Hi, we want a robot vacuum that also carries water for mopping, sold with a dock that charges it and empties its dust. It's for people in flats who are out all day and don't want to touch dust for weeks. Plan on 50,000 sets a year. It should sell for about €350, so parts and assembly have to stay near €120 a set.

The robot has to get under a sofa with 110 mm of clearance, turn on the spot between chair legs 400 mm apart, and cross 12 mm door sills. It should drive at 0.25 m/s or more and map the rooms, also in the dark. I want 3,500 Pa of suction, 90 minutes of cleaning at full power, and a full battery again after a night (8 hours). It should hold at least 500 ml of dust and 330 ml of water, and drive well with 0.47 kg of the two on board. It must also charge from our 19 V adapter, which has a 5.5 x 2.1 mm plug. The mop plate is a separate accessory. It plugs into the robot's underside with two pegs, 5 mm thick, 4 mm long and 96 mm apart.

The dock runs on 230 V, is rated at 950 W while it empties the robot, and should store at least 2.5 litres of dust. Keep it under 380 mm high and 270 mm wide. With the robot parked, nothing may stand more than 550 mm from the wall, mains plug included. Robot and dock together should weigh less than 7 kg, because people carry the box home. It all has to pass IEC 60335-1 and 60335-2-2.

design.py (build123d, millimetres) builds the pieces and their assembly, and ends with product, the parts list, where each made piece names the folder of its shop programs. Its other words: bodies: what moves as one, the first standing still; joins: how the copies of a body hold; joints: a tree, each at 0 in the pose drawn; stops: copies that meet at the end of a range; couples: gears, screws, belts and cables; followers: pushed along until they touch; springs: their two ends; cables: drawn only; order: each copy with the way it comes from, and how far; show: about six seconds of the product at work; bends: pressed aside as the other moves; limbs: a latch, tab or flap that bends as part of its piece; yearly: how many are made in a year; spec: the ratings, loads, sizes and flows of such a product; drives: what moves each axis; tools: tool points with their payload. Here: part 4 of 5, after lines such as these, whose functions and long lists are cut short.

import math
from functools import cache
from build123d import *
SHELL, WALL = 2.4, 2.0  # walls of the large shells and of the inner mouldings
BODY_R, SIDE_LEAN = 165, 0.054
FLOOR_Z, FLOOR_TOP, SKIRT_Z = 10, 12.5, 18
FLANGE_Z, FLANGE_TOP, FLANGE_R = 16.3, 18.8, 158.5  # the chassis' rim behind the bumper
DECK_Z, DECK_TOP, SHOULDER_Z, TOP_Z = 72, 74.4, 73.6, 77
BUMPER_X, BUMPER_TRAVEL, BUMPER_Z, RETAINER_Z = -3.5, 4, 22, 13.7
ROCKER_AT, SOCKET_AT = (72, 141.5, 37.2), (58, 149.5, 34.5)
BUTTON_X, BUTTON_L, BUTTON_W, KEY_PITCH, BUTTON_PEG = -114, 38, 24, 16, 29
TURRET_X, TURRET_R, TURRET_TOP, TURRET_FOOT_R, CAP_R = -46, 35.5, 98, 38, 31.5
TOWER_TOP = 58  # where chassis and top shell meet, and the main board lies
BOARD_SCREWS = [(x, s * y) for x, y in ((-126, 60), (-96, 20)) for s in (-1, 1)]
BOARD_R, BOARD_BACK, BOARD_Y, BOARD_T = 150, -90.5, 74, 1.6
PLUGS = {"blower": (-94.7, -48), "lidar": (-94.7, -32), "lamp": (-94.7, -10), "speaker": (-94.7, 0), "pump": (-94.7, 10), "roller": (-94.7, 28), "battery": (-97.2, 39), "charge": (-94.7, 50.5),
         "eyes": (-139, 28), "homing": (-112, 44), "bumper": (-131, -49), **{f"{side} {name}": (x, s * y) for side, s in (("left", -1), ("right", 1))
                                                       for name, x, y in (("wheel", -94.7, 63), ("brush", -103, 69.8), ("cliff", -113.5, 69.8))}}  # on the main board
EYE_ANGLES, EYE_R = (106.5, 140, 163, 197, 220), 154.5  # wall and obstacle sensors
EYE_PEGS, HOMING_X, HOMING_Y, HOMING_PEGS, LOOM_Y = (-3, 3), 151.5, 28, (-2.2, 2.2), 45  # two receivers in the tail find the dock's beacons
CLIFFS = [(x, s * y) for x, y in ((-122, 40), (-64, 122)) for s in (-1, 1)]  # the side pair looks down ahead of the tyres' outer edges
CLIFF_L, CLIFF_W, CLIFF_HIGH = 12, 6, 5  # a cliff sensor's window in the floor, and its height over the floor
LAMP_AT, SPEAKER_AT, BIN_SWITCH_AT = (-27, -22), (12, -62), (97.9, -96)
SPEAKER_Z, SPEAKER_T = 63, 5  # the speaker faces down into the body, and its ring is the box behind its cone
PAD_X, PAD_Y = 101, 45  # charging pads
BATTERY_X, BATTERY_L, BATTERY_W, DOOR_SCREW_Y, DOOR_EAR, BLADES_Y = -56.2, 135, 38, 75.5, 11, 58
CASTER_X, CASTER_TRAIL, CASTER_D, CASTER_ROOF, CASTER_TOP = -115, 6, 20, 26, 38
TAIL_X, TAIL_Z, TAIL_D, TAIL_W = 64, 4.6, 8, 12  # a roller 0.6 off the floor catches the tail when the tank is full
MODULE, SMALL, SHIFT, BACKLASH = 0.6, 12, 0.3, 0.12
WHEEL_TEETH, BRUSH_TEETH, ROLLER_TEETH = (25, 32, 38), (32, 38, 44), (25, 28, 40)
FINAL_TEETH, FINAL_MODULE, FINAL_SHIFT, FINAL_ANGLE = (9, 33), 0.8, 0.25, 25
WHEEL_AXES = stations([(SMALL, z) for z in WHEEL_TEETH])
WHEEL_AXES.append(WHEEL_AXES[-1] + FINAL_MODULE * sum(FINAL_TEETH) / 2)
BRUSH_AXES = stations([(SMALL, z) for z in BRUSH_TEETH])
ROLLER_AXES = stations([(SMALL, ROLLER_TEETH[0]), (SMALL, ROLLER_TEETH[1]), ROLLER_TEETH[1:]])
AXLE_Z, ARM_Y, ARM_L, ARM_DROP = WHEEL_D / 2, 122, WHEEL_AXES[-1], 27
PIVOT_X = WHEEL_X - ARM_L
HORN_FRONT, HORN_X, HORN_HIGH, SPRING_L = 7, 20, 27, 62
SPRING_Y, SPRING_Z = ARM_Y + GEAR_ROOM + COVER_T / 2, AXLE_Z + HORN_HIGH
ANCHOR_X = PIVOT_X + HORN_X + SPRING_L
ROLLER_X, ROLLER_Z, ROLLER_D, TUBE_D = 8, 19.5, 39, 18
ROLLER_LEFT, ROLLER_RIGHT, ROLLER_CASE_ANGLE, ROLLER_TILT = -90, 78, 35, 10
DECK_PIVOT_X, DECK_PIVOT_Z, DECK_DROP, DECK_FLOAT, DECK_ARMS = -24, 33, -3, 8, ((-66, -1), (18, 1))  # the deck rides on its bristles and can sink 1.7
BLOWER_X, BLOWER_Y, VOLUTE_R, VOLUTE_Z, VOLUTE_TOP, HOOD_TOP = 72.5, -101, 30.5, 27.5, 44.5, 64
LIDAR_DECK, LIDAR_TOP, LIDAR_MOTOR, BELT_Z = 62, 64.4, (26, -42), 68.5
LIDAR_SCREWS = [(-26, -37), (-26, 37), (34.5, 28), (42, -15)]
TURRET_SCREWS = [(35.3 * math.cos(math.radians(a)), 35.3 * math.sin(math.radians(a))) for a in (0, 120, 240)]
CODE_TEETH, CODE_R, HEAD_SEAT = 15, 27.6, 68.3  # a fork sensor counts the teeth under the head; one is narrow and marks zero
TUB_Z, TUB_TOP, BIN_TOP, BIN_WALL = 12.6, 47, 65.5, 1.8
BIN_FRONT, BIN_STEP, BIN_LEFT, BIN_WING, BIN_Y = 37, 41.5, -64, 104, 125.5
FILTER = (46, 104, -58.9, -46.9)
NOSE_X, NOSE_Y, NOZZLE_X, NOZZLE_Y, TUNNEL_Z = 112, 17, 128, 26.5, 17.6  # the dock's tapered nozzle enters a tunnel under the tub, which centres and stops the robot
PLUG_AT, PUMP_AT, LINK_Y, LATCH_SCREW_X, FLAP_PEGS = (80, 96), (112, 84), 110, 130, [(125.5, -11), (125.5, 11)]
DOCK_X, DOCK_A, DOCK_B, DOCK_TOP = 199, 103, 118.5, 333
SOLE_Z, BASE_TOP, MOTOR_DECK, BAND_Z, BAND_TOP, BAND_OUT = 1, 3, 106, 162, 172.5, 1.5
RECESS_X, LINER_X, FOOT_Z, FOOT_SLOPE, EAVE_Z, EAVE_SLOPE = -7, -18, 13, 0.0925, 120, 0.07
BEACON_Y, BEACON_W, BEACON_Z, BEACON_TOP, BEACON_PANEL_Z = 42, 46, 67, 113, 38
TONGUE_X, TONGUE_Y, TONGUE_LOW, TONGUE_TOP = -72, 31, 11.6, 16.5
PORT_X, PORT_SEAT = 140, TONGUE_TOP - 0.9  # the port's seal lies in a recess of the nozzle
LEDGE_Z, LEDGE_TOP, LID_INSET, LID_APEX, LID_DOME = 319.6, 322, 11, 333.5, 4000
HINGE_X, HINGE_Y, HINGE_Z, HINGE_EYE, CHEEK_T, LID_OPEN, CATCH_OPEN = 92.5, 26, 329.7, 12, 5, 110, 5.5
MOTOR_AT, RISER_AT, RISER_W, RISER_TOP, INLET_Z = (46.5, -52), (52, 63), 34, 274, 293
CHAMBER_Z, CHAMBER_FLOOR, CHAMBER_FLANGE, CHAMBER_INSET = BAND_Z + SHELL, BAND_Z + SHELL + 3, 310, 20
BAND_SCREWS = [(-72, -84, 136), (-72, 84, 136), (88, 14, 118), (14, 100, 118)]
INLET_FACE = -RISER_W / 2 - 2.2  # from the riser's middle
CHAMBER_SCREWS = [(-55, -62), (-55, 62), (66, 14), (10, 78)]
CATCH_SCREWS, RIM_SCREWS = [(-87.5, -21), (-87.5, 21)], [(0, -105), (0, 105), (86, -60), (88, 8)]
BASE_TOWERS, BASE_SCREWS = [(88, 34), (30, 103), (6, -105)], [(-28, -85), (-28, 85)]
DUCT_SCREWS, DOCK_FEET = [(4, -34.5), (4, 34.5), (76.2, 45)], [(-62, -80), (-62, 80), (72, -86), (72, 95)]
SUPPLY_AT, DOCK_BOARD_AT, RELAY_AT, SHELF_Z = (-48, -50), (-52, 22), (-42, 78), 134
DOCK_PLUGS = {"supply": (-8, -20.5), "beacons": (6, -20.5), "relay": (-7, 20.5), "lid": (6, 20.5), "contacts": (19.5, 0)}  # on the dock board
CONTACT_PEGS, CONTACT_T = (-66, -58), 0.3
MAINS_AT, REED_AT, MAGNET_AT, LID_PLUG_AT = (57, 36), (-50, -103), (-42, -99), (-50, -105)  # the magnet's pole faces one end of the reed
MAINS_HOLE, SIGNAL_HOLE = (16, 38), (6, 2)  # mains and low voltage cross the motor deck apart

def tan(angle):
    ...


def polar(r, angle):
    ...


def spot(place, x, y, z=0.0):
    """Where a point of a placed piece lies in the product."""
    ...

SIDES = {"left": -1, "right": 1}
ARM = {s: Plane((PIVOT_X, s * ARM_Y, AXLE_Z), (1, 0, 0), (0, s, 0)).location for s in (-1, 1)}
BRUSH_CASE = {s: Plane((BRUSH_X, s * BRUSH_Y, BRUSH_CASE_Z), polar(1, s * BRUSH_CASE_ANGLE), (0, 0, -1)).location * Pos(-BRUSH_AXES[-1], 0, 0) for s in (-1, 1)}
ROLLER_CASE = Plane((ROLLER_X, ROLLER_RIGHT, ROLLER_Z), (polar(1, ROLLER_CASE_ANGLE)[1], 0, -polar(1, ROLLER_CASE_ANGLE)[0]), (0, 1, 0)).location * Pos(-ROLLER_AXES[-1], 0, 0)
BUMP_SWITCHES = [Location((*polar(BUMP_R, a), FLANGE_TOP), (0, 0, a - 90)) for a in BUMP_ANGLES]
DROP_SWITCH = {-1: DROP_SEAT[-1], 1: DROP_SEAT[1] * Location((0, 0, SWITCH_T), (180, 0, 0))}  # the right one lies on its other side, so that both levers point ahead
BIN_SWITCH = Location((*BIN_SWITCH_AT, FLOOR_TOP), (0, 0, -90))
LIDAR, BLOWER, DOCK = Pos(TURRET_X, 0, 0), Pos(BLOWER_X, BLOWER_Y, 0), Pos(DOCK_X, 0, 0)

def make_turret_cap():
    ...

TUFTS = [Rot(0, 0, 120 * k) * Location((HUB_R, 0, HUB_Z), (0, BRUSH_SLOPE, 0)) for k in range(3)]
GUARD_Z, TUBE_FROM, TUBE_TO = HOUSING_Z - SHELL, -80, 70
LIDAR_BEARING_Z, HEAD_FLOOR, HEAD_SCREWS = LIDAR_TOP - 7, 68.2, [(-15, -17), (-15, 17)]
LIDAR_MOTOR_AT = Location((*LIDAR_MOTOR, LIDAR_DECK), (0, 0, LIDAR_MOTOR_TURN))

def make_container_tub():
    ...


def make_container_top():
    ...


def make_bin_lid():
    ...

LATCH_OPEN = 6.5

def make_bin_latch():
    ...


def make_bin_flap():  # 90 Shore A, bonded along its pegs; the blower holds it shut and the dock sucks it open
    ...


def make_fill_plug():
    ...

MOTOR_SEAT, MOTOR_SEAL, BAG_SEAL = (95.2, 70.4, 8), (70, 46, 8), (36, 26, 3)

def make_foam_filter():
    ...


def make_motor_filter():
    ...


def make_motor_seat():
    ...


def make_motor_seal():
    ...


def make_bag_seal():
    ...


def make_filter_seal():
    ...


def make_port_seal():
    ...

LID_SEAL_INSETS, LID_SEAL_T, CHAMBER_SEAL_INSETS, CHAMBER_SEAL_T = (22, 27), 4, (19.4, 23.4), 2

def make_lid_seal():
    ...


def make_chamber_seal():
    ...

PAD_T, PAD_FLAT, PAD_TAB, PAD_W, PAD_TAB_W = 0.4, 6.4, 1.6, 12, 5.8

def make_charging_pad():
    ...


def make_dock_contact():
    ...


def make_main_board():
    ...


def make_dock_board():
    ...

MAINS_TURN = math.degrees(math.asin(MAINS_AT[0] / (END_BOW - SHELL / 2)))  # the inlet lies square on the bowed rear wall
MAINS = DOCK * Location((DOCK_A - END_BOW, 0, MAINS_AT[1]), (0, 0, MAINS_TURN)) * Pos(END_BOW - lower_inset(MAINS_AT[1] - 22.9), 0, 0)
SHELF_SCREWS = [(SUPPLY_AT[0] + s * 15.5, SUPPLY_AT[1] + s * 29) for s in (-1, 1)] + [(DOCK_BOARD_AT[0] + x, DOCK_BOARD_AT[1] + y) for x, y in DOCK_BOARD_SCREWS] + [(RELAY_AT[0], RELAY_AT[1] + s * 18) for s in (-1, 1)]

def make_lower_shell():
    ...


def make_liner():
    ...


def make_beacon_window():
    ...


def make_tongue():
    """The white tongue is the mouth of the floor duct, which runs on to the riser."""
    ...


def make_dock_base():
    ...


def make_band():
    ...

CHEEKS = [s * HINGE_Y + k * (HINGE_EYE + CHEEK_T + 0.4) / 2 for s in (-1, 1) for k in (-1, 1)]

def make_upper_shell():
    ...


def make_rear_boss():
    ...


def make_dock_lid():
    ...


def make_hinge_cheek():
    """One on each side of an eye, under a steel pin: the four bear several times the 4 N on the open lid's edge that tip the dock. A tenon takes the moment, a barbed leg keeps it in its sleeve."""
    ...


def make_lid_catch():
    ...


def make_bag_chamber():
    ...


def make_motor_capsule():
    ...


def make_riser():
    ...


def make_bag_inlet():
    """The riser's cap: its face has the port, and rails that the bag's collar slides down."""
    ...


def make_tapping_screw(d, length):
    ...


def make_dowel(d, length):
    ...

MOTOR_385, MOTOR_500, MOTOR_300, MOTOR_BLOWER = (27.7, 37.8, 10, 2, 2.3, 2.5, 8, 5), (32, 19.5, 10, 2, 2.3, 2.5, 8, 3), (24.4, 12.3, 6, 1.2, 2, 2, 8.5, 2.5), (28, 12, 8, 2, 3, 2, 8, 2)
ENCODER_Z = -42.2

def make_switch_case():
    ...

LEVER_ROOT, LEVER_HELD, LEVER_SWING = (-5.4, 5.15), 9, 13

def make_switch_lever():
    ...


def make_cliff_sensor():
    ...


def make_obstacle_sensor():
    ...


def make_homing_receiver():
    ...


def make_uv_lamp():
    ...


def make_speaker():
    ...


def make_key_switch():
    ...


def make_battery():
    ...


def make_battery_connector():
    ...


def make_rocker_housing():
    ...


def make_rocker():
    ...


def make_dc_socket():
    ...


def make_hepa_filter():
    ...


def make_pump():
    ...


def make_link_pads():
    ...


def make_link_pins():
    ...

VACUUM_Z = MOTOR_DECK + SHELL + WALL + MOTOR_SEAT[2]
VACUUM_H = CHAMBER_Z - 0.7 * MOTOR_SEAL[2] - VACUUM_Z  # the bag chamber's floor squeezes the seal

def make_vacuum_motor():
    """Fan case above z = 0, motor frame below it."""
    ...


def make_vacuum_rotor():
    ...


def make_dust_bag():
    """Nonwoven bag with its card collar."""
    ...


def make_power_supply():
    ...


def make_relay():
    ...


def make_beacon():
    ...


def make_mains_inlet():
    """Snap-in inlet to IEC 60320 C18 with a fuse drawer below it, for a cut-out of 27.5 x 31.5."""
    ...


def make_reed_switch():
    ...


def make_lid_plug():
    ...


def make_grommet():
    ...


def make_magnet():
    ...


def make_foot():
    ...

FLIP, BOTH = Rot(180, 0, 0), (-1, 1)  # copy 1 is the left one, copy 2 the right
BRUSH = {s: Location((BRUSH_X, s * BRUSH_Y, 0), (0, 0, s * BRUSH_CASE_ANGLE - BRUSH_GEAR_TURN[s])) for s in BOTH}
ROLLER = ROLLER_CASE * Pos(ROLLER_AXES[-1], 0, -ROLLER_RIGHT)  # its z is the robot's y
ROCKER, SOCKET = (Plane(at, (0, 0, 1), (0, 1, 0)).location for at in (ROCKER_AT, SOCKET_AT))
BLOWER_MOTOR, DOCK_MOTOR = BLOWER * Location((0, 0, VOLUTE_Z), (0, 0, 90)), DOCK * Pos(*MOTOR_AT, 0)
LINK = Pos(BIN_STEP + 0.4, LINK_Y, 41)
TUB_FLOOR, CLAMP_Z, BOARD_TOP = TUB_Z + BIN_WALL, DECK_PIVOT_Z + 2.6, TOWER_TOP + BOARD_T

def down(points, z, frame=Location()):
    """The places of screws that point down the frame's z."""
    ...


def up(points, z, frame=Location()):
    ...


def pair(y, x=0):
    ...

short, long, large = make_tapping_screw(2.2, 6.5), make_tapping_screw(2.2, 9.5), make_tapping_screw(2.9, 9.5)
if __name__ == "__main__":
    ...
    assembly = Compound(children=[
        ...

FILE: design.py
        LIDAR * Pos(0, 0, 96.6) * make_turret_cap(),  # Turret cap-1
        *[place * long for place in up(TURRET_SCREWS, LIDAR_DECK, LIDAR)],  # Turret screw
        *[place * large for place in up(LIDAR_SCREWS, LIDAR_DECK, LIDAR)],  # Lidar screw
        Location() * make_container_tub(),  # Container tub-1
        Location() * make_container_top(),  # Container top-1
        Location() * make_bin_lid(),  # Bin lid-1
        Location() * make_bin_latch(),  # Bin latch-1
        Pos(LATCH_SCREW_X, 0, 60.3) * short,  # Latch screw-1
        Pos(0, 0, TUNNEL_Z + 0.1) * make_bin_flap(),  # Bin flap-1
        Pos(*PLUG_AT, BIN_TOP - 1.2) * make_fill_plug(),  # Fill plug-1
        Pos(FILTER[0], FILTER[2], TUB_FLOOR) * make_hepa_filter(),  # HEPA filter-1
        Plane(((FILTER[0] + FILTER[1]) / 2, FILTER[2], TUB_FLOOR + 24.3), (1, 0, 0), (0, -1, 0)).location * make_filter_seal(),  # Filter seal-1
        Plane(((FILTER[0] + FILTER[1]) / 2, FILTER[3], TUB_FLOOR + 24.3), (1, 0, 0), (0, 1, 0)).location * make_foam_filter(),  # Foam filter-1
        Pos(*PUMP_AT, TUB_FLOOR) * make_pump(),  # Water pump-1
        LINK * make_link_pads(),  # Link pads-1
        LINK * make_link_pins(),  # Link pins-1
        Pos(0, 0, TOWER_TOP) * make_main_board(),  # Main board-1
        *[place * large for place in down(BOARD_SCREWS, BOARD_TOP)],  # Board screw
        *[Pos(BUTTON_X + s * KEY_PITCH / 2, 0, BOARD_TOP) * make_key_switch() for s in BOTH],  # Key switch
        Pos(BATTERY_X, 0, 12.6) * make_battery(),  # Battery-1
        Pos(BATTERY_X, BLADES_Y, 53.4) * make_battery_connector(),  # Battery connector-1
        ROCKER * make_rocker_housing(),  # Power switch-1
        ROCKER * make_rocker(),  # Power rocker-1
        SOCKET * make_dc_socket(),  # Charging socket-1
        *[Location((PAD_X, s * PAD_Y, FLOOR_Z - PAD_T), (0, 0, 90)) * make_charging_pad() for s in BOTH],  # Charging pad
        *[place * make_switch_case() for place in BUMP_SWITCHES],  # Bumper switch
        *[DROP_SWITCH[s] * make_switch_case() for s in BOTH],  # Drop switch
        BIN_SWITCH * make_switch_case(),  # Bin switch-1
        *[place * Pos(*LEVER_ROOT, 0) * make_switch_lever() for place in BUMP_SWITCHES],  # Bumper switch lever
        *[DROP_SWITCH[s] * Location((*LEVER_ROOT, 0), (0, 0, -LEVER_HELD)) * make_switch_lever() for s in BOTH],  # Drop switch lever
        BIN_SWITCH * Location((*LEVER_ROOT, 0), (0, 0, -LEVER_HELD)) * make_switch_lever(),  # Bin switch lever-1
        *[place * make_cliff_sensor() for place in down(CLIFFS, FLOOR_TOP)],  # Cliff sensor
        *[Location((*polar(EYE_R, a), FLANGE_TOP), (0, 0, a)) * make_obstacle_sensor() for a in EYE_ANGLES],  # Obstacle sensor
        *[place * make_homing_receiver() for place in down(pair(HOMING_Y, HOMING_X), DECK_Z)],  # Homing receiver
        Pos(*LAMP_AT, FLOOR_TOP) * make_uv_lamp(),  # UV lamp-1
        Pos(*SPEAKER_AT, SPEAKER_Z) * FLIP * make_speaker(),  # Speaker-1
        DOCK * make_lower_shell(),  # Lower shell-1
        DOCK * make_liner(),  # Liner-1
        *[place * make_beacon_window() for place in down(pair(BEACON_Y), 0, DOCK)],  # Beacon window
        *[place * make_beacon() for place in down(pair(BEACON_Y, RECESS_X + 0.4), 85, DOCK)],  # Beacon
        DOCK * make_dock_base(),  # Dock base-1
        DOCK * make_tongue(),  # Tongue-1
        Pos(PORT_X, 0, PORT_SEAT) * make_port_seal(),  # Port seal-1
        *[DOCK * Location((CONTACT_PEGS[1] + 4, s * PAD_Y, BASE_TOP), (0, 0, 180)) * make_dock_contact() for s in BOTH],  # Dock contact
        *[place * make_foot() for place in down(DOCK_FEET, SOLE_Z, DOCK)],  # Foot
        *[place * large for place in up(BASE_TOWERS, BASE_TOP, DOCK)],  # Tower screw
        *[place * short for place in up(BASE_SCREWS, 2.4, DOCK)],  # Base screw
        *[place * short for place in up(DUCT_SCREWS, 2.4, DOCK)],  # Duct screw
        MAINS * make_mains_inlet(),  # Mains inlet-1
        DOCK * Pos(*MAINS_HOLE, MOTOR_DECK) * make_grommet(),  # Grommet-1
        DOCK * Pos(*SUPPLY_AT, SHELF_Z) * make_power_supply(),  # Power supply-1
        DOCK * Pos(*DOCK_BOARD_AT, SHELF_Z) * make_dock_board(),  # Dock board-1
        DOCK * Pos(*RELAY_AT, SHELF_Z) * make_relay(),  # Relay-1
        *[place * short for place in down(SHELF_SCREWS, SHELF_Z + BOARD_T, DOCK)],  # Shelf screw
        DOCK_MOTOR * make_motor_capsule(),  # Motor capsule-1

        DOCK_MOTOR * Pos(0, 0, VACUUM_Z - MOTOR_SEAT[2]) * make_motor_seat(),  # Motor seat-1
        DOCK_MOTOR * Pos(0, 0, VACUUM_Z) * make_vacuum_motor(),  # Vacuum motor-1
        DOCK_MOTOR * Pos(0, 0, VACUUM_Z) * make_vacuum_rotor(),  # Vacuum rotor-1
        DOCK_MOTOR * Pos(0, 0, VACUUM_Z + VACUUM_H) * make_motor_seal(),  # Motor seal-1
        DOCK_MOTOR * Pos(0, 0, CHAMBER_FLOOR) * make_motor_filter(),  # Motor filter-1
        DOCK * Pos(*RISER_AT, TONGUE_TOP) * make_riser(),  # Riser-1
        DOCK * Pos(*RISER_AT, 0) * make_bag_inlet(),  # Bag inlet-1
        DOCK * Location((RISER_AT[0] + INLET_FACE, RISER_AT[1], INLET_Z), (0, -90, 0)) * make_bag_seal(),  # Bag seal-1
        DOCK * make_dust_bag(),  # Dust bag-1
        DOCK * make_band(),  # Band-1
        *[DOCK * Pos(x, y, top + SHELL) * large for x, y, top in BAND_SCREWS],  # Band screw
        DOCK * make_bag_chamber(),  # Bag chamber-1
        *[place * large for place in down(CHAMBER_SCREWS, CHAMBER_FLOOR, DOCK)],  # Chamber screw
        DOCK * make_upper_shell(),  # Upper shell-1
        *[place * large for place in up(RIM_SCREWS, CHAMBER_FLANGE - SHELL, DOCK)],  # Rim screw
        *[place * make_tapping_screw(2.9, 13) for place in up(CATCH_SCREWS, CHAMBER_FLANGE - SHELL, DOCK)],  # Catch screw
        DOCK * make_rear_boss(),  # Rear boss-1
        DOCK * make_lid_catch(),  # Lid catch-1
        DOCK * Pos(0, 0, LEDGE_TOP) * make_lid_seal(),  # Lid seal-1
        DOCK * Pos(*REED_AT, LEDGE_Z - 5) * make_reed_switch(),  # Lid switch-1
        DOCK * Pos(*LID_PLUG_AT, CHAMBER_Z) * make_lid_plug(),  # Lid plug-1
        DOCK * Pos(0, 0, LEDGE_Z - CHAMBER_SEAL_T) * make_chamber_seal(),  # Chamber seal-1
        *[DOCK * Pos(0, y, 0) * make_hinge_cheek() for y in CHEEKS],  # Hinge cheek
        *[DOCK * Location((HINGE_X, y + 11, HINGE_Z), (90, 0, 0)) * make_dowel(2, 22) for y in (-HINGE_Y, HINGE_Y)],  # Hinge pin
        DOCK * make_dock_lid(),  # Dock lid-1
        DOCK * Pos(*MAGNET_AT, 326.8) * make_magnet(),  # Lid magnet-1
    ])


# ---------------------------------------------------------------- the product

GREY, BLACK, GLOSS, WHITE, NATURAL = "#3b3b3c plastic", "#1b1b1c plastic", "#0e0e0f plastic", "white plastic", "#e9e6dc plastic"
POM, ABOVE, BELOW, AHEAD, ASTERN = "acetal (POM)", [0, 0, 1], [0, 0, -1], [-1, 0, 0], [1, 0, 0]


def made(material, finish, *names, **more):
    return {name: {"folder": name.lower().replace(" ", "_"), "material": material, "finish": finish, **more} for name in names}


def standard(size, *names):
    return {name: {"bought": size} for name in names}


def unit(name, description, material, finish, grams, **more):
    return {name: {"bought": description, "material": material, "finish": finish, "grams": grams, **more}}


def motor(name, description, sizes, grams):
    thread, pitch = sizes[5:7]
    holes = [{"male": False, "d": thread, "pitch": {2: 0.4, 2.5: 0.45}[thread], "from": [0, y, 0], "to": [0, y, -5]} for y in (-pitch, pitch)]
    return {**unit(name, description, "steel", "zinc steel", grams, threads=holes), f"{name} shaft": {"bought": description, "material": "steel", "finish": "steel"}}


def microswitch(name):
    description = "subminiature microswitch with sprung hinge lever, 13 x 6, 3 A"
    return {**unit(name, description, "PA6", BLACK, 0.6), **unit(f"{name} lever", description, "stainless steel", "stainless steel", 0.1)}


pieces = {
    **made("ABS", GREY, "Top shell", "Vent panel", "Switch panel", "Bumper", "Bumper retainer", "Turret guard", "Upper shell", "Rear boss", "Dock lid"),
    **made("ABS V0", GREY, "Lower shell"), **made("ABS V0", BLACK, "Dock base"), **made("ABS V0", WHITE, "Band"),  # these three enclose the mains
    **made("ABS", BLACK, "Chassis", "Battery door", "Wheel", "Roller guard", "Roller tube", "Deck clamp", "Volute", "Volute lid", "Blower hood", "Impeller", "Impeller shroud",
           "Lidar base", "Lidar rotor", "Lidar hood", "Roller drive end", "Roller idle end", "Bag chamber", "Riser", "Bag inlet"),
    **made("ABS", WHITE, "Liner", "Tongue"),
    **made("PA6-GF30", BLACK, "Roller housing", "Roller case", "Roller cover", "Wheel arm", "Left arm cover", "Right arm cover", "Left pivot cap", "Right pivot cap", "Brush case", "Brush cover", "Hinge cheek"),
    **made("PC", GLOSS, "Container top", "Bin lid", "Beacon window"),
    **made("PC", "#48484a plastic", "Bumper window", flexible=True),
    **made("PC", "#77777a plastic", "Turret cap"),
    **made("PC", "#c9c9cb plastic", "Button"),
    **made("PC", "#5b7d9c plastic", "Container tub"),
    **made("PP V0", BLACK, "Motor capsule"),
    **made(POM, NATURAL, "Pinion", "Gear 25", "Gear 32", "Gear 38", "Brush gear", "Idler gear", "Roller gear"),
    **made("sintered steel", "steel", "Final gear", "Axle gear"),
    **made(POM, BLACK, "Caster fork", "Bearing cap", "Bin latch", "Guide bush", "Tail roller"),
    **made(POM, GREY, "Lid catch"),
    **made("PA6", "#8a8a8c plastic", "Caster roller"),
    **made("TPE", "#77777a rubber", "Tyre", "Fill plug"),
    **made("TPE", "black rubber", "Brush hub"),
    **made("TPE", "black rubber", "Throat seal", flexible=True),
    **made("rubber EPDM", "black rubber", "Blower pad", "Motor seat", "Bin flap"),
    **made("foam", "black rubber", "Filter seal", "Bag seal", "Hood seal", "Port seal", "Lid seal", "Chamber seal", "Motor seal", "Foam filter", "Motor filter"),
    **made("cold-heading steel C10C", "nickel", "Axle"),
    **made("spring steel", "steel", "Wheel spring"),
    **made("stainless spring steel 301", "stainless steel", "Bumper spring", flexible=True),
    **made("phosphor bronze", "nickel", "Dock contact", flexible=True),
    **made("brass C260", "nickel", "Charging pad"),
    **made("FR4", "green", "Main board", "Dock board"),
    **standard("TAPPING 2.9x9.5", "Shell screw", "Caster screw", "Cap screw", "Clamp screw", "Lidar screw", "Board screw", "Tower screw", "Band screw", "Chamber screw", "Rim screw"),
    **standard("TAPPING 2.9x13", "Blower screw", "Catch screw"),
    **standard("TAPPING 2.2x6.5", "Spring screw", "Door screw", "Brush screw", "Head screw", "Latch screw", "Base screw", "Duct screw", "Shelf screw", "Guide screw"),
    **standard("TAPPING 2.2x9.5", "Arm screw", "Brush case screw", "Turret screw", "Roller cover screw", "Roller case screw", "Skirt screw"),
    **standard("ISO7045 M2.5x5", "Wheel motor screw", "Brush motor screw", "Roller motor screw"),  # these and the M2 screws go in with thread lock
    **standard("ISO7045 M2x5", "Blower motor screw", "Lidar motor screw"),
    **standard("ISO2338 2x12", "Arm pin", "Brush pin", "Roller pin"),
    **standard("ISO2338 2x18", "Tail pin"),
    **unit("Hinge pin", "knurled stainless pin 2 x 22", "stainless steel", "stainless steel", 0.5),
    **unit("Caster pin", "knurled stainless pin 3 x 20", "stainless steel", "stainless steel", 1.1),
    **standard("ISO7089 M4", "Caster washer"),
    **standard("BEARING 684", "Wheel bearing inner", "Wheel bearing outer", "Roller bearing inner", "Roller bearing outer"),
    **standard("BEARING 6805", "Lidar bearing inner", "Lidar bearing outer"),
    **unit("Drive bearing inner", "sealed ball bearing 6701-2RS, 12 x 18 x 4", "steel", "steel", 1.2), **unit("Drive bearing outer", "sealed ball bearing 6701-2RS, 12 x 18 x 4", "steel", "steel", 1.9),
    **standard("MAGNET 6x3", "Lid magnet"),
    **standard("FOOT 12x1", "Foot"),
    "Top plate": {"bought": "tempered glass, cut to shape with ground edges, black on its back", "material": "glass", "finish": GLOSS},
    **motor("Wheel motor", "brushed DC motor 385 with knurled shaft and tail shaft, 12 V 9500 rpm 8 mN m", MOTOR_385, 68),
    **motor("Roller motor", "brushed DC motor 385 with knurled shaft, 12 V 9500 rpm 8 mN m", MOTOR_385, 68),
    **motor("Brush motor", "brushed DC motor 500 with knurled shaft, 12 V 5600 rpm 2 mN m", MOTOR_500, 44),
    **motor("Lidar motor", "brushed DC motor 300, 5 V 2400 rpm 0.7 mN m", MOTOR_300, 22),
    **motor("Blower motor", "brushless DC motor with driver, ball bearings and knurled shaft, 14.4 V 20 W 30000 rpm", MOTOR_BLOWER, 34),
    **unit("Vacuum motor", "through-flow vacuum motor with fan and thermal cut-out, 230 V 950 W, double insulated", "steel", "zinc steel", 520),
    **unit("Vacuum rotor", "through-flow vacuum motor with fan and thermal cut-out, 230 V 950 W, double insulated", "steel", "steel", 260),
    **unit("Encoder board", "Hall encoder board for 385 motors, two channels 3.3 V", "FR4", "green", 3),
    **unit("Encoder magnet", "ferrite encoder ring 15 x 2.3 x 3, 8 poles", "ferrite", "#2a2a2a plastic", 2.5),
    **unit("Lidar pulley", "round-belt motor pulley 10 mm, bore 2", POM, NATURAL, 0.5),
    **unit("Lidar belt", "round drive belt 1.5 mm, endless, 200 long", "rubber", "black rubber", 0.4),
    **unit("Range module", "laser triangulation range module, class 1, 5 V 0.6 W, with optical data link", "PC", BLACK, 16),
    **unit("Induction coil", "wireless power coil 21 mm on ferrite with driver, 5 V 1 W", "copper", "copper", 2),
    **unit("Data receiver", "infrared photodiode receiver board with open-collector output, 5 V 5 mA", "FR4", "green", 0.2),
    **unit("Fork sensor", "photo-interrupter module with a 3 mm gap and open-collector output, 5 V 10 mA", "PC", BLACK, 0.4),
    **unit("Bristle tuft", "nylon bristle tuft 0.15 x 40", "PA6", "#6e6e70 plastic", 0.2, flexible=True),
    **unit("Bristle row", "nylon strip brush 10 high, 150 long", "PA6", "#77777a plastic", 3),
    **unit("Guard lip", "self-adhesive pile strip 5 x 4", "felt", "#77777a rubber", 1),
    **unit("HEPA filter", "pleated filter cassette H12, 58 x 49 x 12", "ABS", WHITE, 9),
    **unit("Water pump", "micro dosing pump 5 V 0.5 W, submersible", "ABS", WHITE, 12),
    **unit("Link pads", "two-pole contact pad block", "PA6", BLACK, 0.4),
    **unit("Link pins", "two-pole spring pin block 1 A", "PA6", BLACK, 0.4),
    **unit("Key switch", "sealed board key 6 x 6, 5 high, 12 V 50 mA", "PA6", BLACK, 0.3),
    **unit("Battery", "Li-ion pack 4S2P 18650, 14.4 V 5200 mAh, with protection board and thermistor", "PVC", "#2d5fa8 plastic", 390),
    **unit("Battery connector", "battery connector with three sprung blades, 7 A", "PA6", BLACK, 1),
    **unit("Power switch", "rocker switch with angled tabs, cut-out 13.5 x 8.5, 1-pole, 6 A", "PA6", BLACK, 2),
    **unit("Power rocker", "rocker switch with angled tabs, cut-out 13.5 x 8.5, 1-pole, 6 A", "PA6", BLACK, 0.5),
    **unit("Charging socket", "DC socket 5.5 x 2.1, 24 V 2 A", "PA6", BLACK, 2),
    **microswitch("Bumper switch"), **microswitch("Drop switch"), **microswitch("Bin switch"),
    **unit("Cliff sensor", "infrared reflex sensor module, 3.3 V 20 mA", "PC", GLOSS, 2),
    **unit("Obstacle sensor", "infrared proximity and beacon sensor module, 3.3 V 20 mA", "PC", GLOSS, 3),
    **unit("Homing receiver", "infrared beacon receiver module 38 kHz, 3.3 V 1 mA", "PC", GLOSS, 0.6),
    **unit("UV lamp", "UV-C LED module 5 V 0.5 W", "PC", "#8f86c9 plastic", 4),
    **unit("Speaker", "voice speaker 28 mm with mylar cone, 8 ohm 1 W", "steel", "zinc steel", 6),
    **unit("Beacon", "infrared beacon module 940 nm, 5 V 40 mA", "PC", GLOSS, 2),
    **unit("Mains inlet", "IEC C18 snap-in inlet 250 V 10 A, with drawer and fuse 5 x 20 T6.3 A", "PA6", BLACK, 13),
    **unit("Power supply", "open-frame power supply with fuse, 230 V to 19 V, current limited to 1 A, class II", "FR4", "green", 42),
    **unit("Relay", "relay module 5 V coil, 250 V 10 A", "FR4", "#2d5fa8 plastic", 15),
    **unit("Lid switch", "reed switch in a flat case, normally open, 0.5 A", "ABS", WHITE, 1),
    **unit("Lid plug", "keyed two-pole wire-to-wire connector with panel latches, 3 A", "PA6", WHITE, 1),
    **unit("Grommet", "snap-in cable grommet for a 13 hole in a 2.4 wall", "PA6", BLACK, 0.6),
    **unit("Dust bag", "nonwoven dust bag 2.8 l with card collar", "fabric", WHITE, 22),
}
bodies, joins, joints, couples, stops, drives, springs, followers = {"dock": []}, [], [], [], [], [], [], []


def some(name, first, last=None):
    """Copies 1 to first, or first to last."""
    return [f"{name}-{k}" for k in (range(first, last + 1) if last else range(1, first + 1))]


def one(*names):
    return [f"{name}-1" for name in names]


def join(how, base, *copies):
    joins.extend([copy, base, how] for copy in copies)


def hinge(name, on, copies, at, axis, **more):
    """A body of these copies, on a hinge of the same name."""
    bodies[name] = copies
    joints.append({"name": name, "type": "hinge", "on": on, "moves": name, "at": list(at), "axis": list(axis), **more})


def train(on, case, axes, axis, shafts, meshes):
    """Hinges for the motor and the gears of a case, each following the next. shafts: (name, copies), the output last; meshes: the teeth of each pair."""
    for x, (name, copies) in zip([0, *axes], shafts):
        hinge(name, on, copies, spot(case, x, 0), axis)
    for (name, copies), (following, others), (small, large) in zip(shafts, shafts[1:], meshes):
        couples.append({"follows": name, "drive": following, "ratio": -large / small, "between": [copies[0], others[0]]})


def lever(name, copy, place, held, pressed_by):
    """The lever of a microswitch, which its own spring keeps against what presses it."""
    hinge(name, "robot", [copy], spot(place, *LEVER_ROOT, 3), BELOW if place.z_axis.direction.Z > 0 else ABOVE, range=[-held, LEVER_SWING - held])
    followers.append({"joint": name, "between": [copy, pressed_by], "toward": -1})


def put(copies, way=None, travel=30, **more):
    return {"put": copies if isinstance(copies, list) else [copies], **({"from": list(way), "travel": travel} if way else {}), **more}


def group(name, *steps):
    return {"group": name, "steps": list(steps)}


def share(name, k, count):
    """The k-th run of that many copies."""
    return some(name, (k - 1) * count + 1, k * count)


# The robot drives freely on the floor
joints.append({"name": "travel", "type": "turn-slide", "on": "dock", "moves": "robot", "at": [0, 0, 0], "axis": AHEAD, "about": ABOVE, "range": {"slide": [0, 400], "turn": [-180, 180]},
               "loose": True, "after": {"travel.slide": 300}})
bodies["robot"] = [*one("Chassis", "Top shell", "Top plate", "Button", "Vent panel", "Switch panel", "Bumper spring", "Spring screw", "Battery door", "Left pivot cap", "Right pivot cap", "Volute",
                        "Volute lid", "Blower hood", "Blower motor", "Hood seal", "Lidar base", "Lidar bearing outer", "Induction coil", "Lidar motor", "Lidar belt", "Turret guard", "Turret cap",
                        "Link pins", "Main board", "Battery", "Battery connector", "Power switch", "Charging socket", "Bin switch", "UV lamp", "Speaker", "Tail pin", "Data receiver", "Fork sensor"),
                   *[copy for name, count in (("Shell screw", 8), ("Skirt screw", 2), ("Guide bush", 2), ("Guide screw", 2), ("Door screw", 2), ("Cap screw", 4), ("Wheel spring", 2), ("Brush case", 2), ("Brush cover", 2),
                                              ("Brush case screw", 6), ("Brush motor", 2), ("Brush motor screw", 4), ("Brush pin", 4), ("Deck clamp", 2), ("Clamp screw", 2),
                                              ("Blower motor screw", 2), ("Blower pad", 3), ("Blower screw", 2), ("Lidar motor screw", 2), ("Turret screw", 3), ("Lidar screw", 4),
                                              ("Board screw", 4), ("Key switch", 2), ("Charging pad", 2), ("Bumper switch", 2), ("Drop switch", 2),
                                              ("Cliff sensor", 4), ("Obstacle sensor", 5), ("Homing receiver", 2)) for copy in some(name, count)]]
join("glue", "Top shell-1", *one("Top plate", "Vent panel", "Switch panel", "Speaker", "Button"), *some("Homing receiver", 2))
join("snap", "Switch panel-1", *one("Power switch", "Charging socket"))
join("glue", "Chassis-1", *one("Bin switch", "UV lamp", "Link pins", "Battery connector"), *some("Charging pad", 2), *some("Bumper switch", 2), *some("Cliff sensor", 4),
     *some("Obstacle sensor", 5))  # pegs and windows locate them, hot-melt holds them
join("solder", "Main board-1", *some("Key switch", 2))
hinge("rocker", "robot", ["Power rocker-1"], ROCKER_AT, ASTERN, range=[-20, 0], holds_by=one("Power rocker", "Power switch"))

# Bumper, caster and tail roller
bodies["bumper"] = one("Bumper", "Bumper window", "Bumper retainer")
joints.append({"name": "bumper", "type": "slide", "on": "robot", "moves": "bumper", "at": [-BODY_R, 0, 45], "axis": ASTERN, "range": [0, BUMPER_TRAVEL]})
stops += [{"joint": "bumper", "at": end, "between": one("Bumper retainer", "Guide bush")} for end in (0, BUMPER_TRAVEL)]
join("weld", "Bumper-1", "Bumper retainer-1")
join("glue", "Bumper-1", "Bumper window-1")
for k, place in enumerate(BUMP_SWITCHES, 1):
    lever(f"bumper switch {k}", f"Bumper switch lever-{k}", place, 0, "Bumper retainer-1")
hinge("caster", "robot", one("Caster fork", "Caster pin", "Caster washer", "Caster screw"), (CASTER_X, 0, CASTER_ROOF), ABOVE)
hinge("caster roller", "caster", ["Caster roller-1"], (CASTER_X + CASTER_TRAIL, 0, CASTER_D / 2), (0, -1, 0))
join("press", "Caster fork-1", "Caster pin-1")
hinge("tail roller", "robot", ["Tail roller-1"], (TAIL_X, 0, TAIL_Z), (0, -1, 0))
join("press", "Chassis-1", "Tail pin-1")

# Wheel modules and side brushes
modules = []
for k, (side, s) in enumerate(SIDES.items(), 1):
    arm, cover, cap, out, inward = f"Wheel arm-{k}", f"{side.title()} arm cover-1", f"{side.title()} pivot cap-1", [0, s, 0], [0, -s, 0]
    inner, outer = share("Wheel bearing inner", k, 2), share("Wheel bearing outer", k, 2)
    hinge(f"{side} arm", "robot", [arm, cover, f"Wheel motor-{k}", f"Encoder board-{k}", *outer, *share("Arm screw", k, 3), *share("Wheel motor screw", k, 2), *share("Arm pin", k, 3)],
          (PIVOT_X, s * ARM_Y, AXLE_Z), (0, 1, 0), range=[0, ARM_DROP], lifted=True)
    stops += [{"joint": f"{side} arm", "at": 0, "between": [arm, cap]}, {"joint": f"{side} arm", "at": ARM_DROP, "between": [arm, "Chassis-1"]}]
    springs.append({"copy": f"Wheel spring-{k}", "from": [f"{side} arm", [PIVOT_X + HORN_X + 0.6, s * SPRING_Y, SPRING_Z]], "to": ["robot", [ANCHOR_X - 0.6, s * SPRING_Y, SPRING_Z]]})
    train(f"{side} arm", ARM[s], WHEEL_AXES, (0, -1, 0),
          [(f"{side} wheel motor", [f"Pinion-{k}", f"Wheel motor shaft-{k}", f"Encoder magnet-{k}"]), *[(f"{side} wheel gear {z}", [f"Gear {z}-{k}"]) for z in WHEEL_TEETH[:-1]], (f"{side} final gear", [f"Final gear-{k}"]),
           (f"{side} wheel", [f"Axle gear-{k}", f"Axle-{k}", f"Wheel-{k}", f"Tyre-{k}", *inner])], [*[(SMALL, z) for z in WHEEL_TEETH], FINAL_TEETH])
    drives.append({"joint": f"{side} wheel", "by": [f"Wheel motor-{k}", f"Wheel motor shaft-{k}"], "rated": 0.33, "peak": 0.6, "speed": 490})  # 64.5 to 1; the peak is that of 1.5 A
    join("press", arm, outer[0])
    join("press", cover, outer[1])
    join("press", f"Wheel motor shaft-{k}", f"Pinion-{k}", f"Encoder magnet-{k}")
    join("solder", f"Wheel motor-{k}", f"Encoder board-{k}")
    join("press", f"Axle-{k}", f"Axle gear-{k}", f"Wheel-{k}", *inner)
    join("press", f"Wheel-{k}", f"Tyre-{k}")
    join("glue", cap, f"Drop switch-{k}")
    lever(f"{side} drop switch", f"Drop switch lever-{k}", DROP_SWITCH[s], LEVER_HELD, cover)
    train("robot", BRUSH_CASE[s], BRUSH_AXES, (0, 0, s),
          [(f"{side} brush motor", [f"Pinion-{k + 2}", f"Brush motor shaft-{k}"]), (f"{side} brush gear 32", [f"Gear 32-{k + 2}"]), (f"{side} brush gear 38", [f"Gear 38-{k}"]),
           (f"{side} brush", [f"Brush gear-{k}", f"Brush hub-{k}", f"Brush screw-{k}", *share("Bristle tuft", k, 3)])], [(SMALL, z) for z in BRUSH_TEETH])
    drives.append({"joint": f"{side} brush", "by": [f"Brush motor-{k}", f"Brush motor shaft-{k}"], "rated": 0.04, "peak": 0.12, "speed": 900})
    join("press", f"Brush motor shaft-{k}", f"Pinion-{k + 2}")
    join("overmould", f"Brush hub-{k}", *share("Bristle tuft", k, 3))
    modules += [
        group(f"{side} wheel motor", put([f"Wheel motor-{k}", f"Wheel motor shaft-{k}"]), put([f"Pinion-{k}"], out), put(f"Encoder board-{k}", inward), put(f"Encoder magnet-{k}", inward)),
        group(f"{side} axle", put(f"Axle-{k}"), put(f"Axle gear-{k}", out)),
        group(f"{side} arm cover", put(cover), put([inner[1], outer[1]], inward)),
        group(f"{side} wheel", put(f"Wheel-{k}"), put(f"Tyre-{k}", inward)),
        group(f"{side} wheel module", put(arm), put(share("Arm pin", k, 3), out), put([inner[0], outer[0]], out), put(f"@{side} wheel motor", inward, 40), put(share("Wheel motor screw", k, 2), out),
              put([f"Gear 25-{k}", f"Final gear-{k}"], out), put(f"Gear 32-{k}", out), put(f"@{side} axle", out, 40), put(f"@{side} arm cover", out), put(share("Arm screw", k, 3), out),
              put(f"@{side} wheel", inward)),
        group(f"{side} pivot cap", put(cap), put([f"Drop switch-{k}", f"Drop switch lever-{k}"], ABOVE)),
        group(f"{side} brush motor", put([f"Brush motor-{k}", f"Brush motor shaft-{k}"]), put(f"Pinion-{k + 2}", BELOW)),
        group(f"{side} brush drive", put(f"Brush case-{k}"), put(share("Brush pin", k, 2), BELOW), put(f"@{side} brush motor", ABOVE), put(share("Brush motor screw", k, 2), BELOW),
              put([f"Gear 32-{k + 2}", f"Brush gear-{k}"], BELOW), put(f"Gear 38-{k}", BELOW), put(f"Brush cover-{k}", BELOW)),
        group(f"{side} brush", put(f"Brush hub-{k}"), *[put(tuft, (BRUSH[s] * place).x_axis.direction) for tuft, place in zip(share("Bristle tuft", k, 3), TUFTS)])]

# Roller deck
hinge("deck", "robot", [*one("Roller housing", "Roller case", "Roller cover", "Roller motor", "Roller bearing outer", "Drive bearing outer", "Bearing cap", "Roller guard", "Guard lip", "Throat seal"), *some("Roller cover screw", 4),
                        *some("Roller case screw", 2), *some("Roller motor screw", 2), *some("Roller pin", 2)], (DECK_PIVOT_X, 0, DECK_PIVOT_Z), (0, -1, 0),
      range=[DECK_DROP, DECK_FLOAT], holds_by="load", lifted=True)  # the floor carries it; it sinks to its lower stop when the robot is lifted
stops += [{"joint": "deck", "at": DECK_DROP, "between": one("Roller housing", "Chassis")}, {"joint": "deck", "at": DECK_FLOAT, "between": one("Roller housing", "Top shell")}]
train("deck", ROLLER_CASE, ROLLER_AXES, (0, 1, 0),
      [("roller motor", ["Pinion-5", "Roller motor shaft-1"]), ("roller gear 25", ["Gear 25-3"]), ("roller idler", ["Idler gear-1"]),
       ("roller", [*one("Roller gear", "Roller tube", "Roller drive end", "Roller idle end", "Roller bearing inner", "Drive bearing inner"), *some("Bristle row", 4)])], [(SMALL, ROLLER_TEETH[0]), (SMALL, ROLLER_TEETH[1]), ROLLER_TEETH[1:]])
drives.append({"joint": "roller", "by": one("Roller motor", "Roller motor shaft"), "rated": 0.04, "peak": 0.12, "speed": 7200})
join("press", "Roller motor shaft-1", "Pinion-5")
join("glue", "Roller tube-1", *one("Roller drive end", "Roller idle end"), *some("Bristle row", 4))
join("press", "Roller idle end-1", "Roller bearing inner-1")
join("press", "Bearing cap-1", "Roller bearing outer-1")
join("press", "Roller gear-1", "Drive bearing inner-1")
join("press", "Roller case-1", "Drive bearing outer-1")
join("snap", "Roller housing-1", "Roller guard-1")
join("glue", "Roller guard-1", "Guard lip-1")
join("glue", "Roller housing-1", "Throat seal-1")

# Blower and lidar
hinge("blower", "robot", one("Impeller", "Impeller shroud", "Blower motor shaft"), (BLOWER_X, BLOWER_Y, VOLUTE_Z), ABOVE)
drives.append({"joint": "blower", "by": one("Blower motor", "Blower motor shaft"), "rated": 0.005, "peak": 0.012, "speed": 180000})  # 76 m/s at the vanes' tips give about 4100 Pa
join("press", "Blower motor shaft-1", "Impeller-1")
join("weld", "Impeller-1", "Impeller shroud-1")
join("weld", "Volute lid-1", *one("Volute", "Blower hood"))
join("glue", "Blower hood-1", "Hood seal-1")
join("glue", "Chassis-1", *some("Blower pad", 3))
hinge("lidar", "robot", [*one("Lidar rotor", "Lidar hood", "Range module", "Lidar bearing inner"), "Induction coil-2", *some("Head screw", 2)], (TURRET_X, 0, LIDAR_TOP), ABOVE)
hinge("lidar motor", "robot", one("Lidar pulley", "Lidar motor shaft"), spot(LIDAR, *LIDAR_MOTOR, BELT_Z), ABOVE)
couples.append({"follows": "lidar motor", "drive": "lidar", "between": one("Lidar pulley", "Lidar rotor"), "belt": "Lidar belt-1"})
drives.append({"joint": "lidar", "by": one("Lidar motor", "Lidar motor shaft"), "rated": 0.003, "peak": 0.008, "speed": 1800})
join("glue", "Lidar base-1", *one("Lidar bearing outer", "Induction coil", "Data receiver", "Fork sensor"))
join("glue", "Lidar rotor-1", *one("Lidar bearing inner", "Range module"), "Induction coil-2")
join("press", "Lidar motor shaft-1", "Lidar pulley-1")
join("glue", "Turret guard-1", "Turret cap-1")

bodies["container"] = one("Container tub", "Container top", "Bin lid", "Bin latch", "Latch screw", "Bin flap", "Fill plug", "HEPA filter", "Filter seal", "Foam filter", "Water pump", "Link pads")
joints.append({"name": "container", "type": "slide", "on": "robot", "moves": "container", "at": [BIN_WING, 0, TUB_Z], "axis": ASTERN, "range": [0, 130], "comes_out": True,
               "after": {"travel.slide": 300, "bin latch": LATCH_OPEN}, "holds_by": one("Bin latch", "Top shell")})
stops.append({"joint": "container", "at": 0, "between": one("Container tub", "Chassis")})
lever("bin switch", "Bin switch lever-1", BIN_SWITCH, LEVER_HELD, "Container tub-1")
join("weld", "Container tub-1", "Container top-1")  # on a hot plate, in a fixture
join("snap", "Container top-1", "Bin lid-1")
join("press", "Container top-1", "Fill plug-1")
join("glue", "Container tub-1", *one("Bin flap", "Water pump", "Link pads"))  # the last two are potted watertight
join("glue", "HEPA filter-1", "Filter seal-1")

# Dock
hinge("dock lid", "dock", one("Dock lid", "Lid magnet"), (DOCK_X + HINGE_X, 0, HINGE_Z), (0, 1, 0), range=[0, LID_OPEN], after={"lid catch": CATCH_OPEN}, holds_by="hand")
stops += [{"joint": "dock lid", "at": end, "between": one("Dock lid", "Upper shell")} for end in (0, LID_OPEN)]
hinge("dock motor", "dock", ["Vacuum rotor-1"], spot(DOCK_MOTOR, 0, 0, VACUUM_Z), ABOVE)
drives.append({"joint": "dock motor", "by": one("Vacuum motor", "Vacuum rotor"), "rated": 0.17, "peak": 0.4, "speed": 180000})
join("glue", "Lower shell-1", "Liner-1", *some("Beacon", 2))
join("snap", "Lower shell-1", *one("Mains inlet", "Grommet"))
join("glue", "Liner-1", *some("Beacon window", 2))
join("glue", "Dock base-1", *some("Foot", 4))
join("glue", "Tongue-1", *one("Port seal", "Dock base"))  # cement makes the duct airtight
join("snap", "Band-1", "Lid plug-1")
join("glue", "Riser-1", *one("Bag inlet", "Bag chamber"))
join("glue", "Bag inlet-1", "Bag seal-1")
join("rests", "Lower shell-1", "Motor capsule-1")  # it hangs by its step in the deck, keyed; the band holds it down
join("press", "Motor seat-1", *one("Motor capsule", "Vacuum motor"))
join("glue", "Vacuum motor-1", "Motor seal-1")
join("glue", "Upper shell-1", *one("Rear boss", "Lid seal", "Chamber seal", "Lid switch"))
join("snap", "Upper shell-1", *some("Hinge cheek", 4))
for k in (1, 2):
    join("press", f"Hinge pin-{k}", *share("Hinge cheek", k, 2))
join("glue", "Dock lid-1", "Lid magnet-1")
join("press", "Bag chamber-1", "Motor filter-1")
join("rests", "Bag chamber-1", "Dust bag-1")

LEFT, RIGHT = [0, -1, 0], [0, 1, 0]
order = [
    group("liner", put("Liner-1"), put(some("Beacon window", 2), ASTERN)),
    group("dock base", put("Dock base-1"), put([*some("Dock contact", 2), "Tongue-1"], ABOVE), put("Port seal-1", ABOVE), put([*some("Duct screw", 3), *some("Foot", 4)], BELOW)),
    group("vacuum motor", put(one("Vacuum motor", "Vacuum rotor")), put("Motor seal-1", ABOVE)),
    group("bag inlet", put("Bag inlet-1"), put("Bag seal-1", AHEAD)),
    group("bag chamber", put("Bag chamber-1"), put("Riser-1", BELOW, 130), put("@bag inlet", ABOVE, 160), put("Motor filter-1", ABOVE, 160)),
    group("bag housing", put("Upper shell-1"), put("Rear boss-1", ASTERN), put("Lid seal-1", ABOVE), put(one("Lid catch", "Lid switch", "Chamber seal"), BELOW, 170), put("@bag chamber", BELOW, 170),
          put([*some("Rim screw", 4), *some("Catch screw", 2)], BELOW, 160)),
    group("dock lid", put("Dock lid-1"), put("Lid magnet-1", BELOW), put(some("Hinge cheek", 4), ASTERN), put("Hinge pin-1", LEFT, 25), put("Hinge pin-2", RIGHT, 25)),
    group("band", put("Band-1"), put("Lid plug-1", ABOVE)),
    put("Lower shell-1"),
    put(some("Beacon", 2), path=[[10, 0, 0], [0, 0, -90]]),
    put("@liner", AHEAD, 120),
    put("Mains inlet-1", (*polar(1, MAINS_TURN), 0)),
    put("Grommet-1", ABOVE, 60),
    put(one("Power supply", "Dock board", "Relay"), ABOVE, 40),
    put(some("Shelf screw", len(SHELF_SCREWS)), ABOVE, 40),
    put("Motor capsule-1", ABOVE, 130),
    put("Motor seat-1", ABOVE, 60),
    put("@vacuum motor", ABOVE, 120),
    put("@dock base", BELOW, 40),  # motor and inlet are wired from below before the base closes the bay
    put([*some("Tower screw", 3), *some("Base screw", 2)], BELOW),
    put("@band", ABOVE, 60),  # its plug takes the dock board's lead from below, and later the lid switch's from above
    put(some("Band screw", 4), ABOVE, 60),
    put("@bag housing", ABOVE, 170),
    put(some("Chamber screw", 4), ABOVE, 180),
    put("Dust bag-1", ABOVE, 170),
    put("@dock lid", ABOVE),
    *modules,
    group("caster", put("Caster fork-1"), put("Caster roller-1", BELOW), put("Caster pin-1", RIGHT)),
    group("roller motor", put(one("Roller motor", "Roller motor shaft")), put("Pinion-5", RIGHT)),
    group("roller drive", put("Roller case-1"), put(some("Roller pin", 2), RIGHT), put(one("Drive bearing inner", "Drive bearing outer"), RIGHT), put("@roller motor", LEFT), put(some("Roller motor screw", 2), RIGHT), put("Gear 25-3", RIGHT),
          put("Idler gear-1", RIGHT), put("Roller gear-1", RIGHT), put("Roller cover-1", RIGHT), put(some("Roller cover screw", 4), RIGHT)),
    group("bearing cap", put("Bearing cap-1"), put(one("Roller bearing inner", "Roller bearing outer"), RIGHT)),
    group("roller", put("Roller tube-1"), *[put(f"Bristle row-{k + 1}", (ROLLER * Rot(0, 0, 90 * k + 17)).x_axis.direction) for k in range(4)], put("Roller drive end-1", RIGHT),
          put("Roller idle end-1", LEFT), put("@bearing cap", LEFT)),
    group("roller guard", put("Roller guard-1"), put("Guard lip-1", BELOW)),
    group("roller deck", put("Roller housing-1"), put("@roller drive", RIGHT, 60), put(some("Roller case screw", 2), path=[[0, -12, 0], [0, 0, -40]]), put("Throat seal-1", ASTERN),
          put("@roller", turn={"at": [ROLLER_X, TUBE_TO + 10.7, ROLLER_Z], "axis": ASTERN, "angle": ROLLER_TILT}, path=[[0, -9, -9 * tan(ROLLER_TILT)], [0, 0, -40]]),
          put("@roller guard", BELOW)),
    group("impeller", put("Impeller-1"), put("Impeller shroud-1", ABOVE)),
    group("blower", put("Volute-1"), put(one("Blower motor", "Blower motor shaft"), BELOW), put(some("Blower motor screw", 2), ABOVE), put("@impeller", ABOVE), put("Volute lid-1", ABOVE),
          put("Blower hood-1", ABOVE), put("Hood seal-1", RIGHT)),
    group("main board", put("Main board-1"), put(some("Key switch", 2), ABOVE)),
    group("lidar head", put("Lidar rotor-1"), put("Range module-1", ABOVE), put("Lidar hood-1", ABOVE), put([*some("Head screw", 2), "Induction coil-2"], BELOW)),
    # The endless belt is stretched over both pulleys
    group("lidar", put("Lidar base-1"), put("Induction coil-1", ABOVE), put("Data receiver-1", ABOVE), put("Fork sensor-1", BELOW), put(one("Lidar bearing inner", "Lidar bearing outer"), ABOVE), put(one("Lidar motor", "Lidar motor shaft"), BELOW),
          put(some("Lidar motor screw", 2), ABOVE), put("Lidar pulley-1", ABOVE), put("@lidar head", ABOVE), put("Lidar belt-1", in_place="wound"), put("Turret guard-1", ABOVE, 40),
          put(some("Turret screw", 3), BELOW), put("Turret cap-1", ABOVE)),
    group("switch panel", put("Switch panel-1"), put(one("Power switch", "Power rocker"), RIGHT), put("Charging socket-1", RIGHT)),
    group("top shell", put("Top shell-1"), put("Vent panel-1", LEFT), put("@switch panel", RIGHT, 40), put([*one("Button", "Speaker"), *some("Homing receiver", 2)], BELOW), put("@lidar", BELOW, 90), put(some("Lidar screw", 4), BELOW, 60),
          put("Top plate-1", ABOVE)),
    group("bumper", put("Bumper-1"), put("Bumper retainer-1", BELOW), put("Bumper window-1", AHEAD, 160)),
    group("filter", put("HEPA filter-1"), put("Filter seal-1", LEFT)),
    group("container", put("Container tub-1"), put("Bin flap-1", BELOW), put(one("Water pump", "Link pads"), ABOVE, 40), put("Container top-1", ABOVE), put("@filter", ABOVE, 60),
          put("Foam filter-1", ABOVE, 60), put(one("Bin lid", "Bin latch", "Fill plug"), ABOVE), put("Latch screw-1", ABOVE)),

    group("robot", put("Chassis-1"),
          put([*some("Cliff sensor", 4), *some("Obstacle sensor", 5), *some("Blower pad", 3), *one("UV lamp", "Link pins", "Bumper spring")], ABOVE, 60), put("Battery connector-1", BELOW, 60),
          put("Tail roller-1", BELOW), put("Tail pin-1", RIGHT),
          *[put([f"Bumper switch-{k}", f"Bumper switch lever-{k}"], ABOVE, 60) for k in (1, 2)], put(one("Bin switch", "Bin switch lever"), ABOVE, 60),
          put(some("Charging pad", 2), BELOW), put("@caster", BELOW, 40), put("Caster washer-1", ABOVE), put(one("Caster screw", "Spring screw"), ABOVE, 40),
          put("@roller deck", ABOVE, 70), put(some("Deck clamp", 2), ABOVE), put(some("Clamp screw", 2), ABOVE, 40),
          *[put(f"@{side} {part}", ABOVE, 70) for part in ("brush drive", "wheel module", "pivot cap") for side in SIDES],
          put([*some("Cap screw", 4), *some("Brush case screw", 6)], ABOVE, 50), put(some("Wheel spring", 2), ABOVE),
          put("@blower", ABOVE, 60), put(some("Blower screw", 2), ABOVE, 50), put("@main board", ABOVE), put(some("Board screw", 4), ABOVE),
          put("@top shell", ABOVE, 70), put([*some("Shell screw", 8), *some("Skirt screw", 2)], BELOW, 70), put("@bumper", AHEAD, 180), put(some("Guide bush", 2), BELOW), put(some("Guide screw", 2), BELOW),
          put("Battery-1", BELOW, 60), put("Battery door-1", BELOW), put(some("Door screw", 2), BELOW),
          *[put(f"@{side} brush", BELOW) for side in SIDES], put(some("Brush screw", 2), BELOW), put("@container", ASTERN, 140)),
    put("@robot", AHEAD, 200),
]


# ---------------------------------------------------------------- cables

RED, CORE, LOOM, BROWN, BLUE = "#b8241c rubber", "black rubber", "#c9c9c4 rubber", "#6b4226 rubber", "#2a5fb0 rubber"
GROOVE_Z, LOOM_Z, DOCK_LOOM_Z = FLOOR_TOP - 0.8, 69.6, 152


def lead(d, finish, *corners, on="robot", end=None):
    """A lead along these corners, each bent as widely as its legs allow; its last point may lie on another body."""
    points = [Vector(corner) for corner in corners]
    legs = [b - a for a, b in zip(points, points[1:])]
    ways = [leg.normalized() for leg in legs]
    wants = [0, *[6 * d * tan(a.get_angle(b) / 2) for a, b in zip(ways, ways[1:])], 0]
    fits = [min(1, 0.98 * leg.length / (a + b + 1e-9)) for leg, a, b in zip(legs, wants, wants[1:])]
    through = [(points[0], ways[0])]
    for k in range(1, len(legs)):
        run = wants[k] * min(fits[k - 1], fits[k])
        through += [(points[k] - ways[k - 1] * run, ways[k - 1]), (points[k] + ways[k] * run, ways[k])]
    listed = lambda body, point, way: [body, [round(v, 2) for v in point], [round(v, 3) for v in way]]
    return {"d": d, "finish": finish, "through": [*[listed(on, *place) for place in through], listed(end or on, points[-1], ways[-1])]}


def twin(d, *corners, **bodies):
    """A red and a black lead that run side by side in a way of this diameter; where a corner is a pair of points, each has its own."""
    own = lambda corner, k: corner[k] if len(corner) == 2 else Vector(corner) + Vector(1, 1, 1) * ((k - 0.5) * 0.4 * d)
    return [lead(round(0.6 * d, 1), finish, *[own(corner, k) for corner in corners], **bodies) for k, finish in enumerate((RED, CORE))]


def socket(name, pin=0):
    """A lead rises out of its plug on the main board, so far from the plug's middle."""
    x, y = PLUGS[name]
    x, y = (x + pin, y) if name.endswith(("brush", "cliff")) else (x, y + pin)
    return (x, y, BOARD_TOP + 1), (x, y, LOOM_Z)


def pins(name, red, black):
    return zip(socket(name, red), socket(name, black))


def tabs(switch):
    return [spot(switch, x, -5, 2.9) for x in (0, 5.08)]


def side_cliff(side):
    """A lead comes to a side cliff sensor round the front of the wheel arm's saddle."""
    x, y = CLIFFS[-1]
    return (-74.6, side * 113, 29), (-74.6, side * 120, 24), (x - CLIFF_L / 2 + 1, side * (y - 1), FLOOR_TOP + CLIFF_HIGH)


def pack_socket(pin):
    x, y = PLUGS["battery"]
    return (x + 3, y + pin, BOARD_TOP + 2.8), (x + 11, y + pin + 1.5, BOARD_TOP + 2.8)


def on_shelf(at, x, y, z):
    return spot(DOCK, at[0] + x, at[1] + y, SHELF_Z + z)


def dock_socket(name, pin=0):
    x, y = DOCK_PLUGS[name]
    x, y = (x, y + pin) if name == "contacts" else (x + pin, y)
    return on_shelf(DOCK_BOARD_AT, x, y, BOARD_T + 1), on_shelf(DOCK_BOARD_AT, x, y, DOCK_LOOM_Z - SHELF_Z)


def motor_tab(place, sizes, side):
    return spot(place, side * sizes[0] / 3, 0, -sizes[1] - sizes[-1])


def pack_end(y):
    return BATTERY_X, y, 55


def mains_tab(side, z):
    return spot(MAINS, -23, side * 7, z)


def rocker_tab(x):
    """A lead comes to its tab along the outside of the screening wall."""
    return spot(ROCKER, x, -22, -11.25), spot(ROCKER, x, -4, -11.25)


def crossing(hole, k):
    """The k-th of four leads that pass upward through a hole in the motor deck."""
    x, y = polar(2.3, 45 + 90 * k)
    return [spot(DOCK, hole[0] + x, hole[1] + y, MOTOR_DECK + z) for z in (-18, 20)]


def vacuum_tab(side):
    return spot(DOCK_MOTOR, 0, side * 26, 26), spot(DOCK_MOTOR, 0, side * 26, VACUUM_Z - 60)


# Rail      Source                                        Volts  Amps  Feeds
# pack      Li-ion 4S2P, through rocker and 5 A fuse      14.4   5     wheels, brushes, roller, blower
# 5 V       step-down converter on the main board         5      2     lidar, pump, lamp, voice
# 3.3 V     linear regulator from 5 V                     3.3    0.5   controller, mapping module, gyro, sensors, encoders
# charge    dock contacts or socket, through 1.5 A PTC    19     1     charger: 0.9 A, then 16.8 V, to the pack
# mains     C18 inlet with 6.3 A fuse, class II           230    4.2   dock supply; dock motor through the relay
# dock 5 V  step-down converter from the 19 V supply      5      0.2   dock controller, relay coil, beacons
# Each wheel motor has a DRV8870 bridge that limits it to 1.5 A; its encoder and drop switch go to controller inputs by the same plug.
# Roller, side brushes, lidar motor, pump and lamp have a low-side transistor each, roller and brushes also a shunt and a PTC; the right brush motor is wired the other way round.
# The lidar's data go to the mapping module, its fork sensor to both processors, the homing receivers to timer inputs.
# Mains leads are sleeved (double insulation) and have a grommet to themselves.
# Cliff and obstacle sensors go to analogue inputs; bumper, bin and lid switches to pulled-up inputs. The rocker cuts all drives; there are no brakes.
# The lamp goes out when a wheel drops; the dock's motor runs only with the robot parked and the lid shut, and charging pauses meanwhile.
cables = [
    lead(1.6, CORE, *pack_socket(1.5), (-60, 46, 59), pack_end(54)),  # pack, minus and thermistor
    lead(1.6, RED, pack_end(62), (-52, 76, 61), (-48, 123, 61), (24, 128, 56), *rocker_tab(5)),  # pack to rocker
    lead(1.6, RED, *pack_socket(-3), (-82, 121, 67), (-8, 125, 58), (32, 129, 48), *rocker_tab(0)),  # rocker to fuse
    *twin(2, *pins("left wheel", -5, -3), (-55.5, -69.5, 60), spot(ARM[-1], 0, 10, ENCODER_Z - 4), end="left arm"),  # left wheel motor
    *twin(2, *pins("right wheel", -5, -3), (-91, 74, 66), (-58, 73, 28), spot(ARM[1], 0, 10, ENCODER_Z - 4), end="right arm"),  # right wheel motor
    lead(1, RED, *socket("left brush", -1), (-90, -62, 66), (-89, -56, 56), motor_tab(BRUSH_CASE[-1], MOTOR_500, -1)),  # left brush motor
    lead(1, CORE, *socket("left brush", 1), (-99, -79, 59), motor_tab(BRUSH_CASE[-1], MOTOR_500, 1)),  # left brush motor
    lead(1, RED, *socket("right brush", -1), (-96, 80, 59), motor_tab(BRUSH_CASE[1], MOTOR_500, 1)),  # right brush motor
    lead(1, CORE, *socket("right brush", 1), (-96, 80, 56), motor_tab(BRUSH_CASE[1], MOTOR_500, -1)),  # right brush motor
    lead(1.3, RED, *socket("roller", -1), (-84, 23, 62), (-61, 27, 58), (-36, 31, 55), motor_tab(ROLLER_CASE, MOTOR_385, 1), end="deck"),  # roller motor
    lead(1.3, CORE, *socket("roller", 1), (-84, 33, 63), (-47, 31, 55), motor_tab(ROLLER_CASE, MOTOR_385, -1), end="deck"),  # roller motor
    lead(1.2, RED, *socket("blower", -4), (-94, -69, 70), (30, -67, 52), (69, -69, 19), motor_tab(BLOWER_MOTOR, MOTOR_BLOWER, 1)),  # blower
    lead(1.2, CORE, *socket("blower", -2), (-91, -65, 70), (27, -69, 55), (67, -68, 14), motor_tab(BLOWER_MOTOR, MOTOR_BLOWER, -1)),  # blower
    lead(1.2, LOOM, *socket("lidar", -4), (-90, -5, 61), spot(LIDAR, -24, -0.65, 55.2), spot(LIDAR, -10, -0.65, 55.4)),  # lidar coil
    lead(1.2, LOOM, *socket("lidar", -1), (-89, -2, 61), spot(LIDAR, -24, 0.65, 55.2), spot(LIDAR, -3, 0.65, 55.4)),  # lidar data receiver
    lead(1.2, LOOM, *socket("lidar", 1), (-88, -10, 60), spot(LIDAR, -CODE_R - 4.5, -2, LIDAR_DECK - 1)),  # lidar fork sensor
    *[lead(0.5, finish, spot(LIDAR, s * 4, 0, 58), spot(LIDAR, s * 2, 0, 58), spot(LIDAR, s * 2, 0, HEAD_FLOOR), on="lidar") for s, finish in ((-1, RED), (1, CORE))],  # turning coil to range module, clear of the data beam
    lead(1, RED, *socket("lidar", 3), (-88, -35, 66), (-74, -34, 58), (-35, -32, 55), (-28, -33, 49), motor_tab(LIDAR * LIDAR_MOTOR_AT, MOTOR_300, -1)),  # lidar motor
    lead(1, CORE, *socket("lidar", 5), (-91, -51, 66), (-41, -55, 61), (-25, -53, 49), motor_tab(LIDAR * LIDAR_MOTOR_AT, MOTOR_300, 1)),  # lidar motor
    lead(1, RED, *socket("charge", -1), (-85, 92, 64), (29, 94, 19), (33, 91.1, GROOVE_Z), (PAD_X, 91.1, GROOVE_Z), (PAD_X, PAD_Y + 7.2, GROOVE_Z)),  # right pad
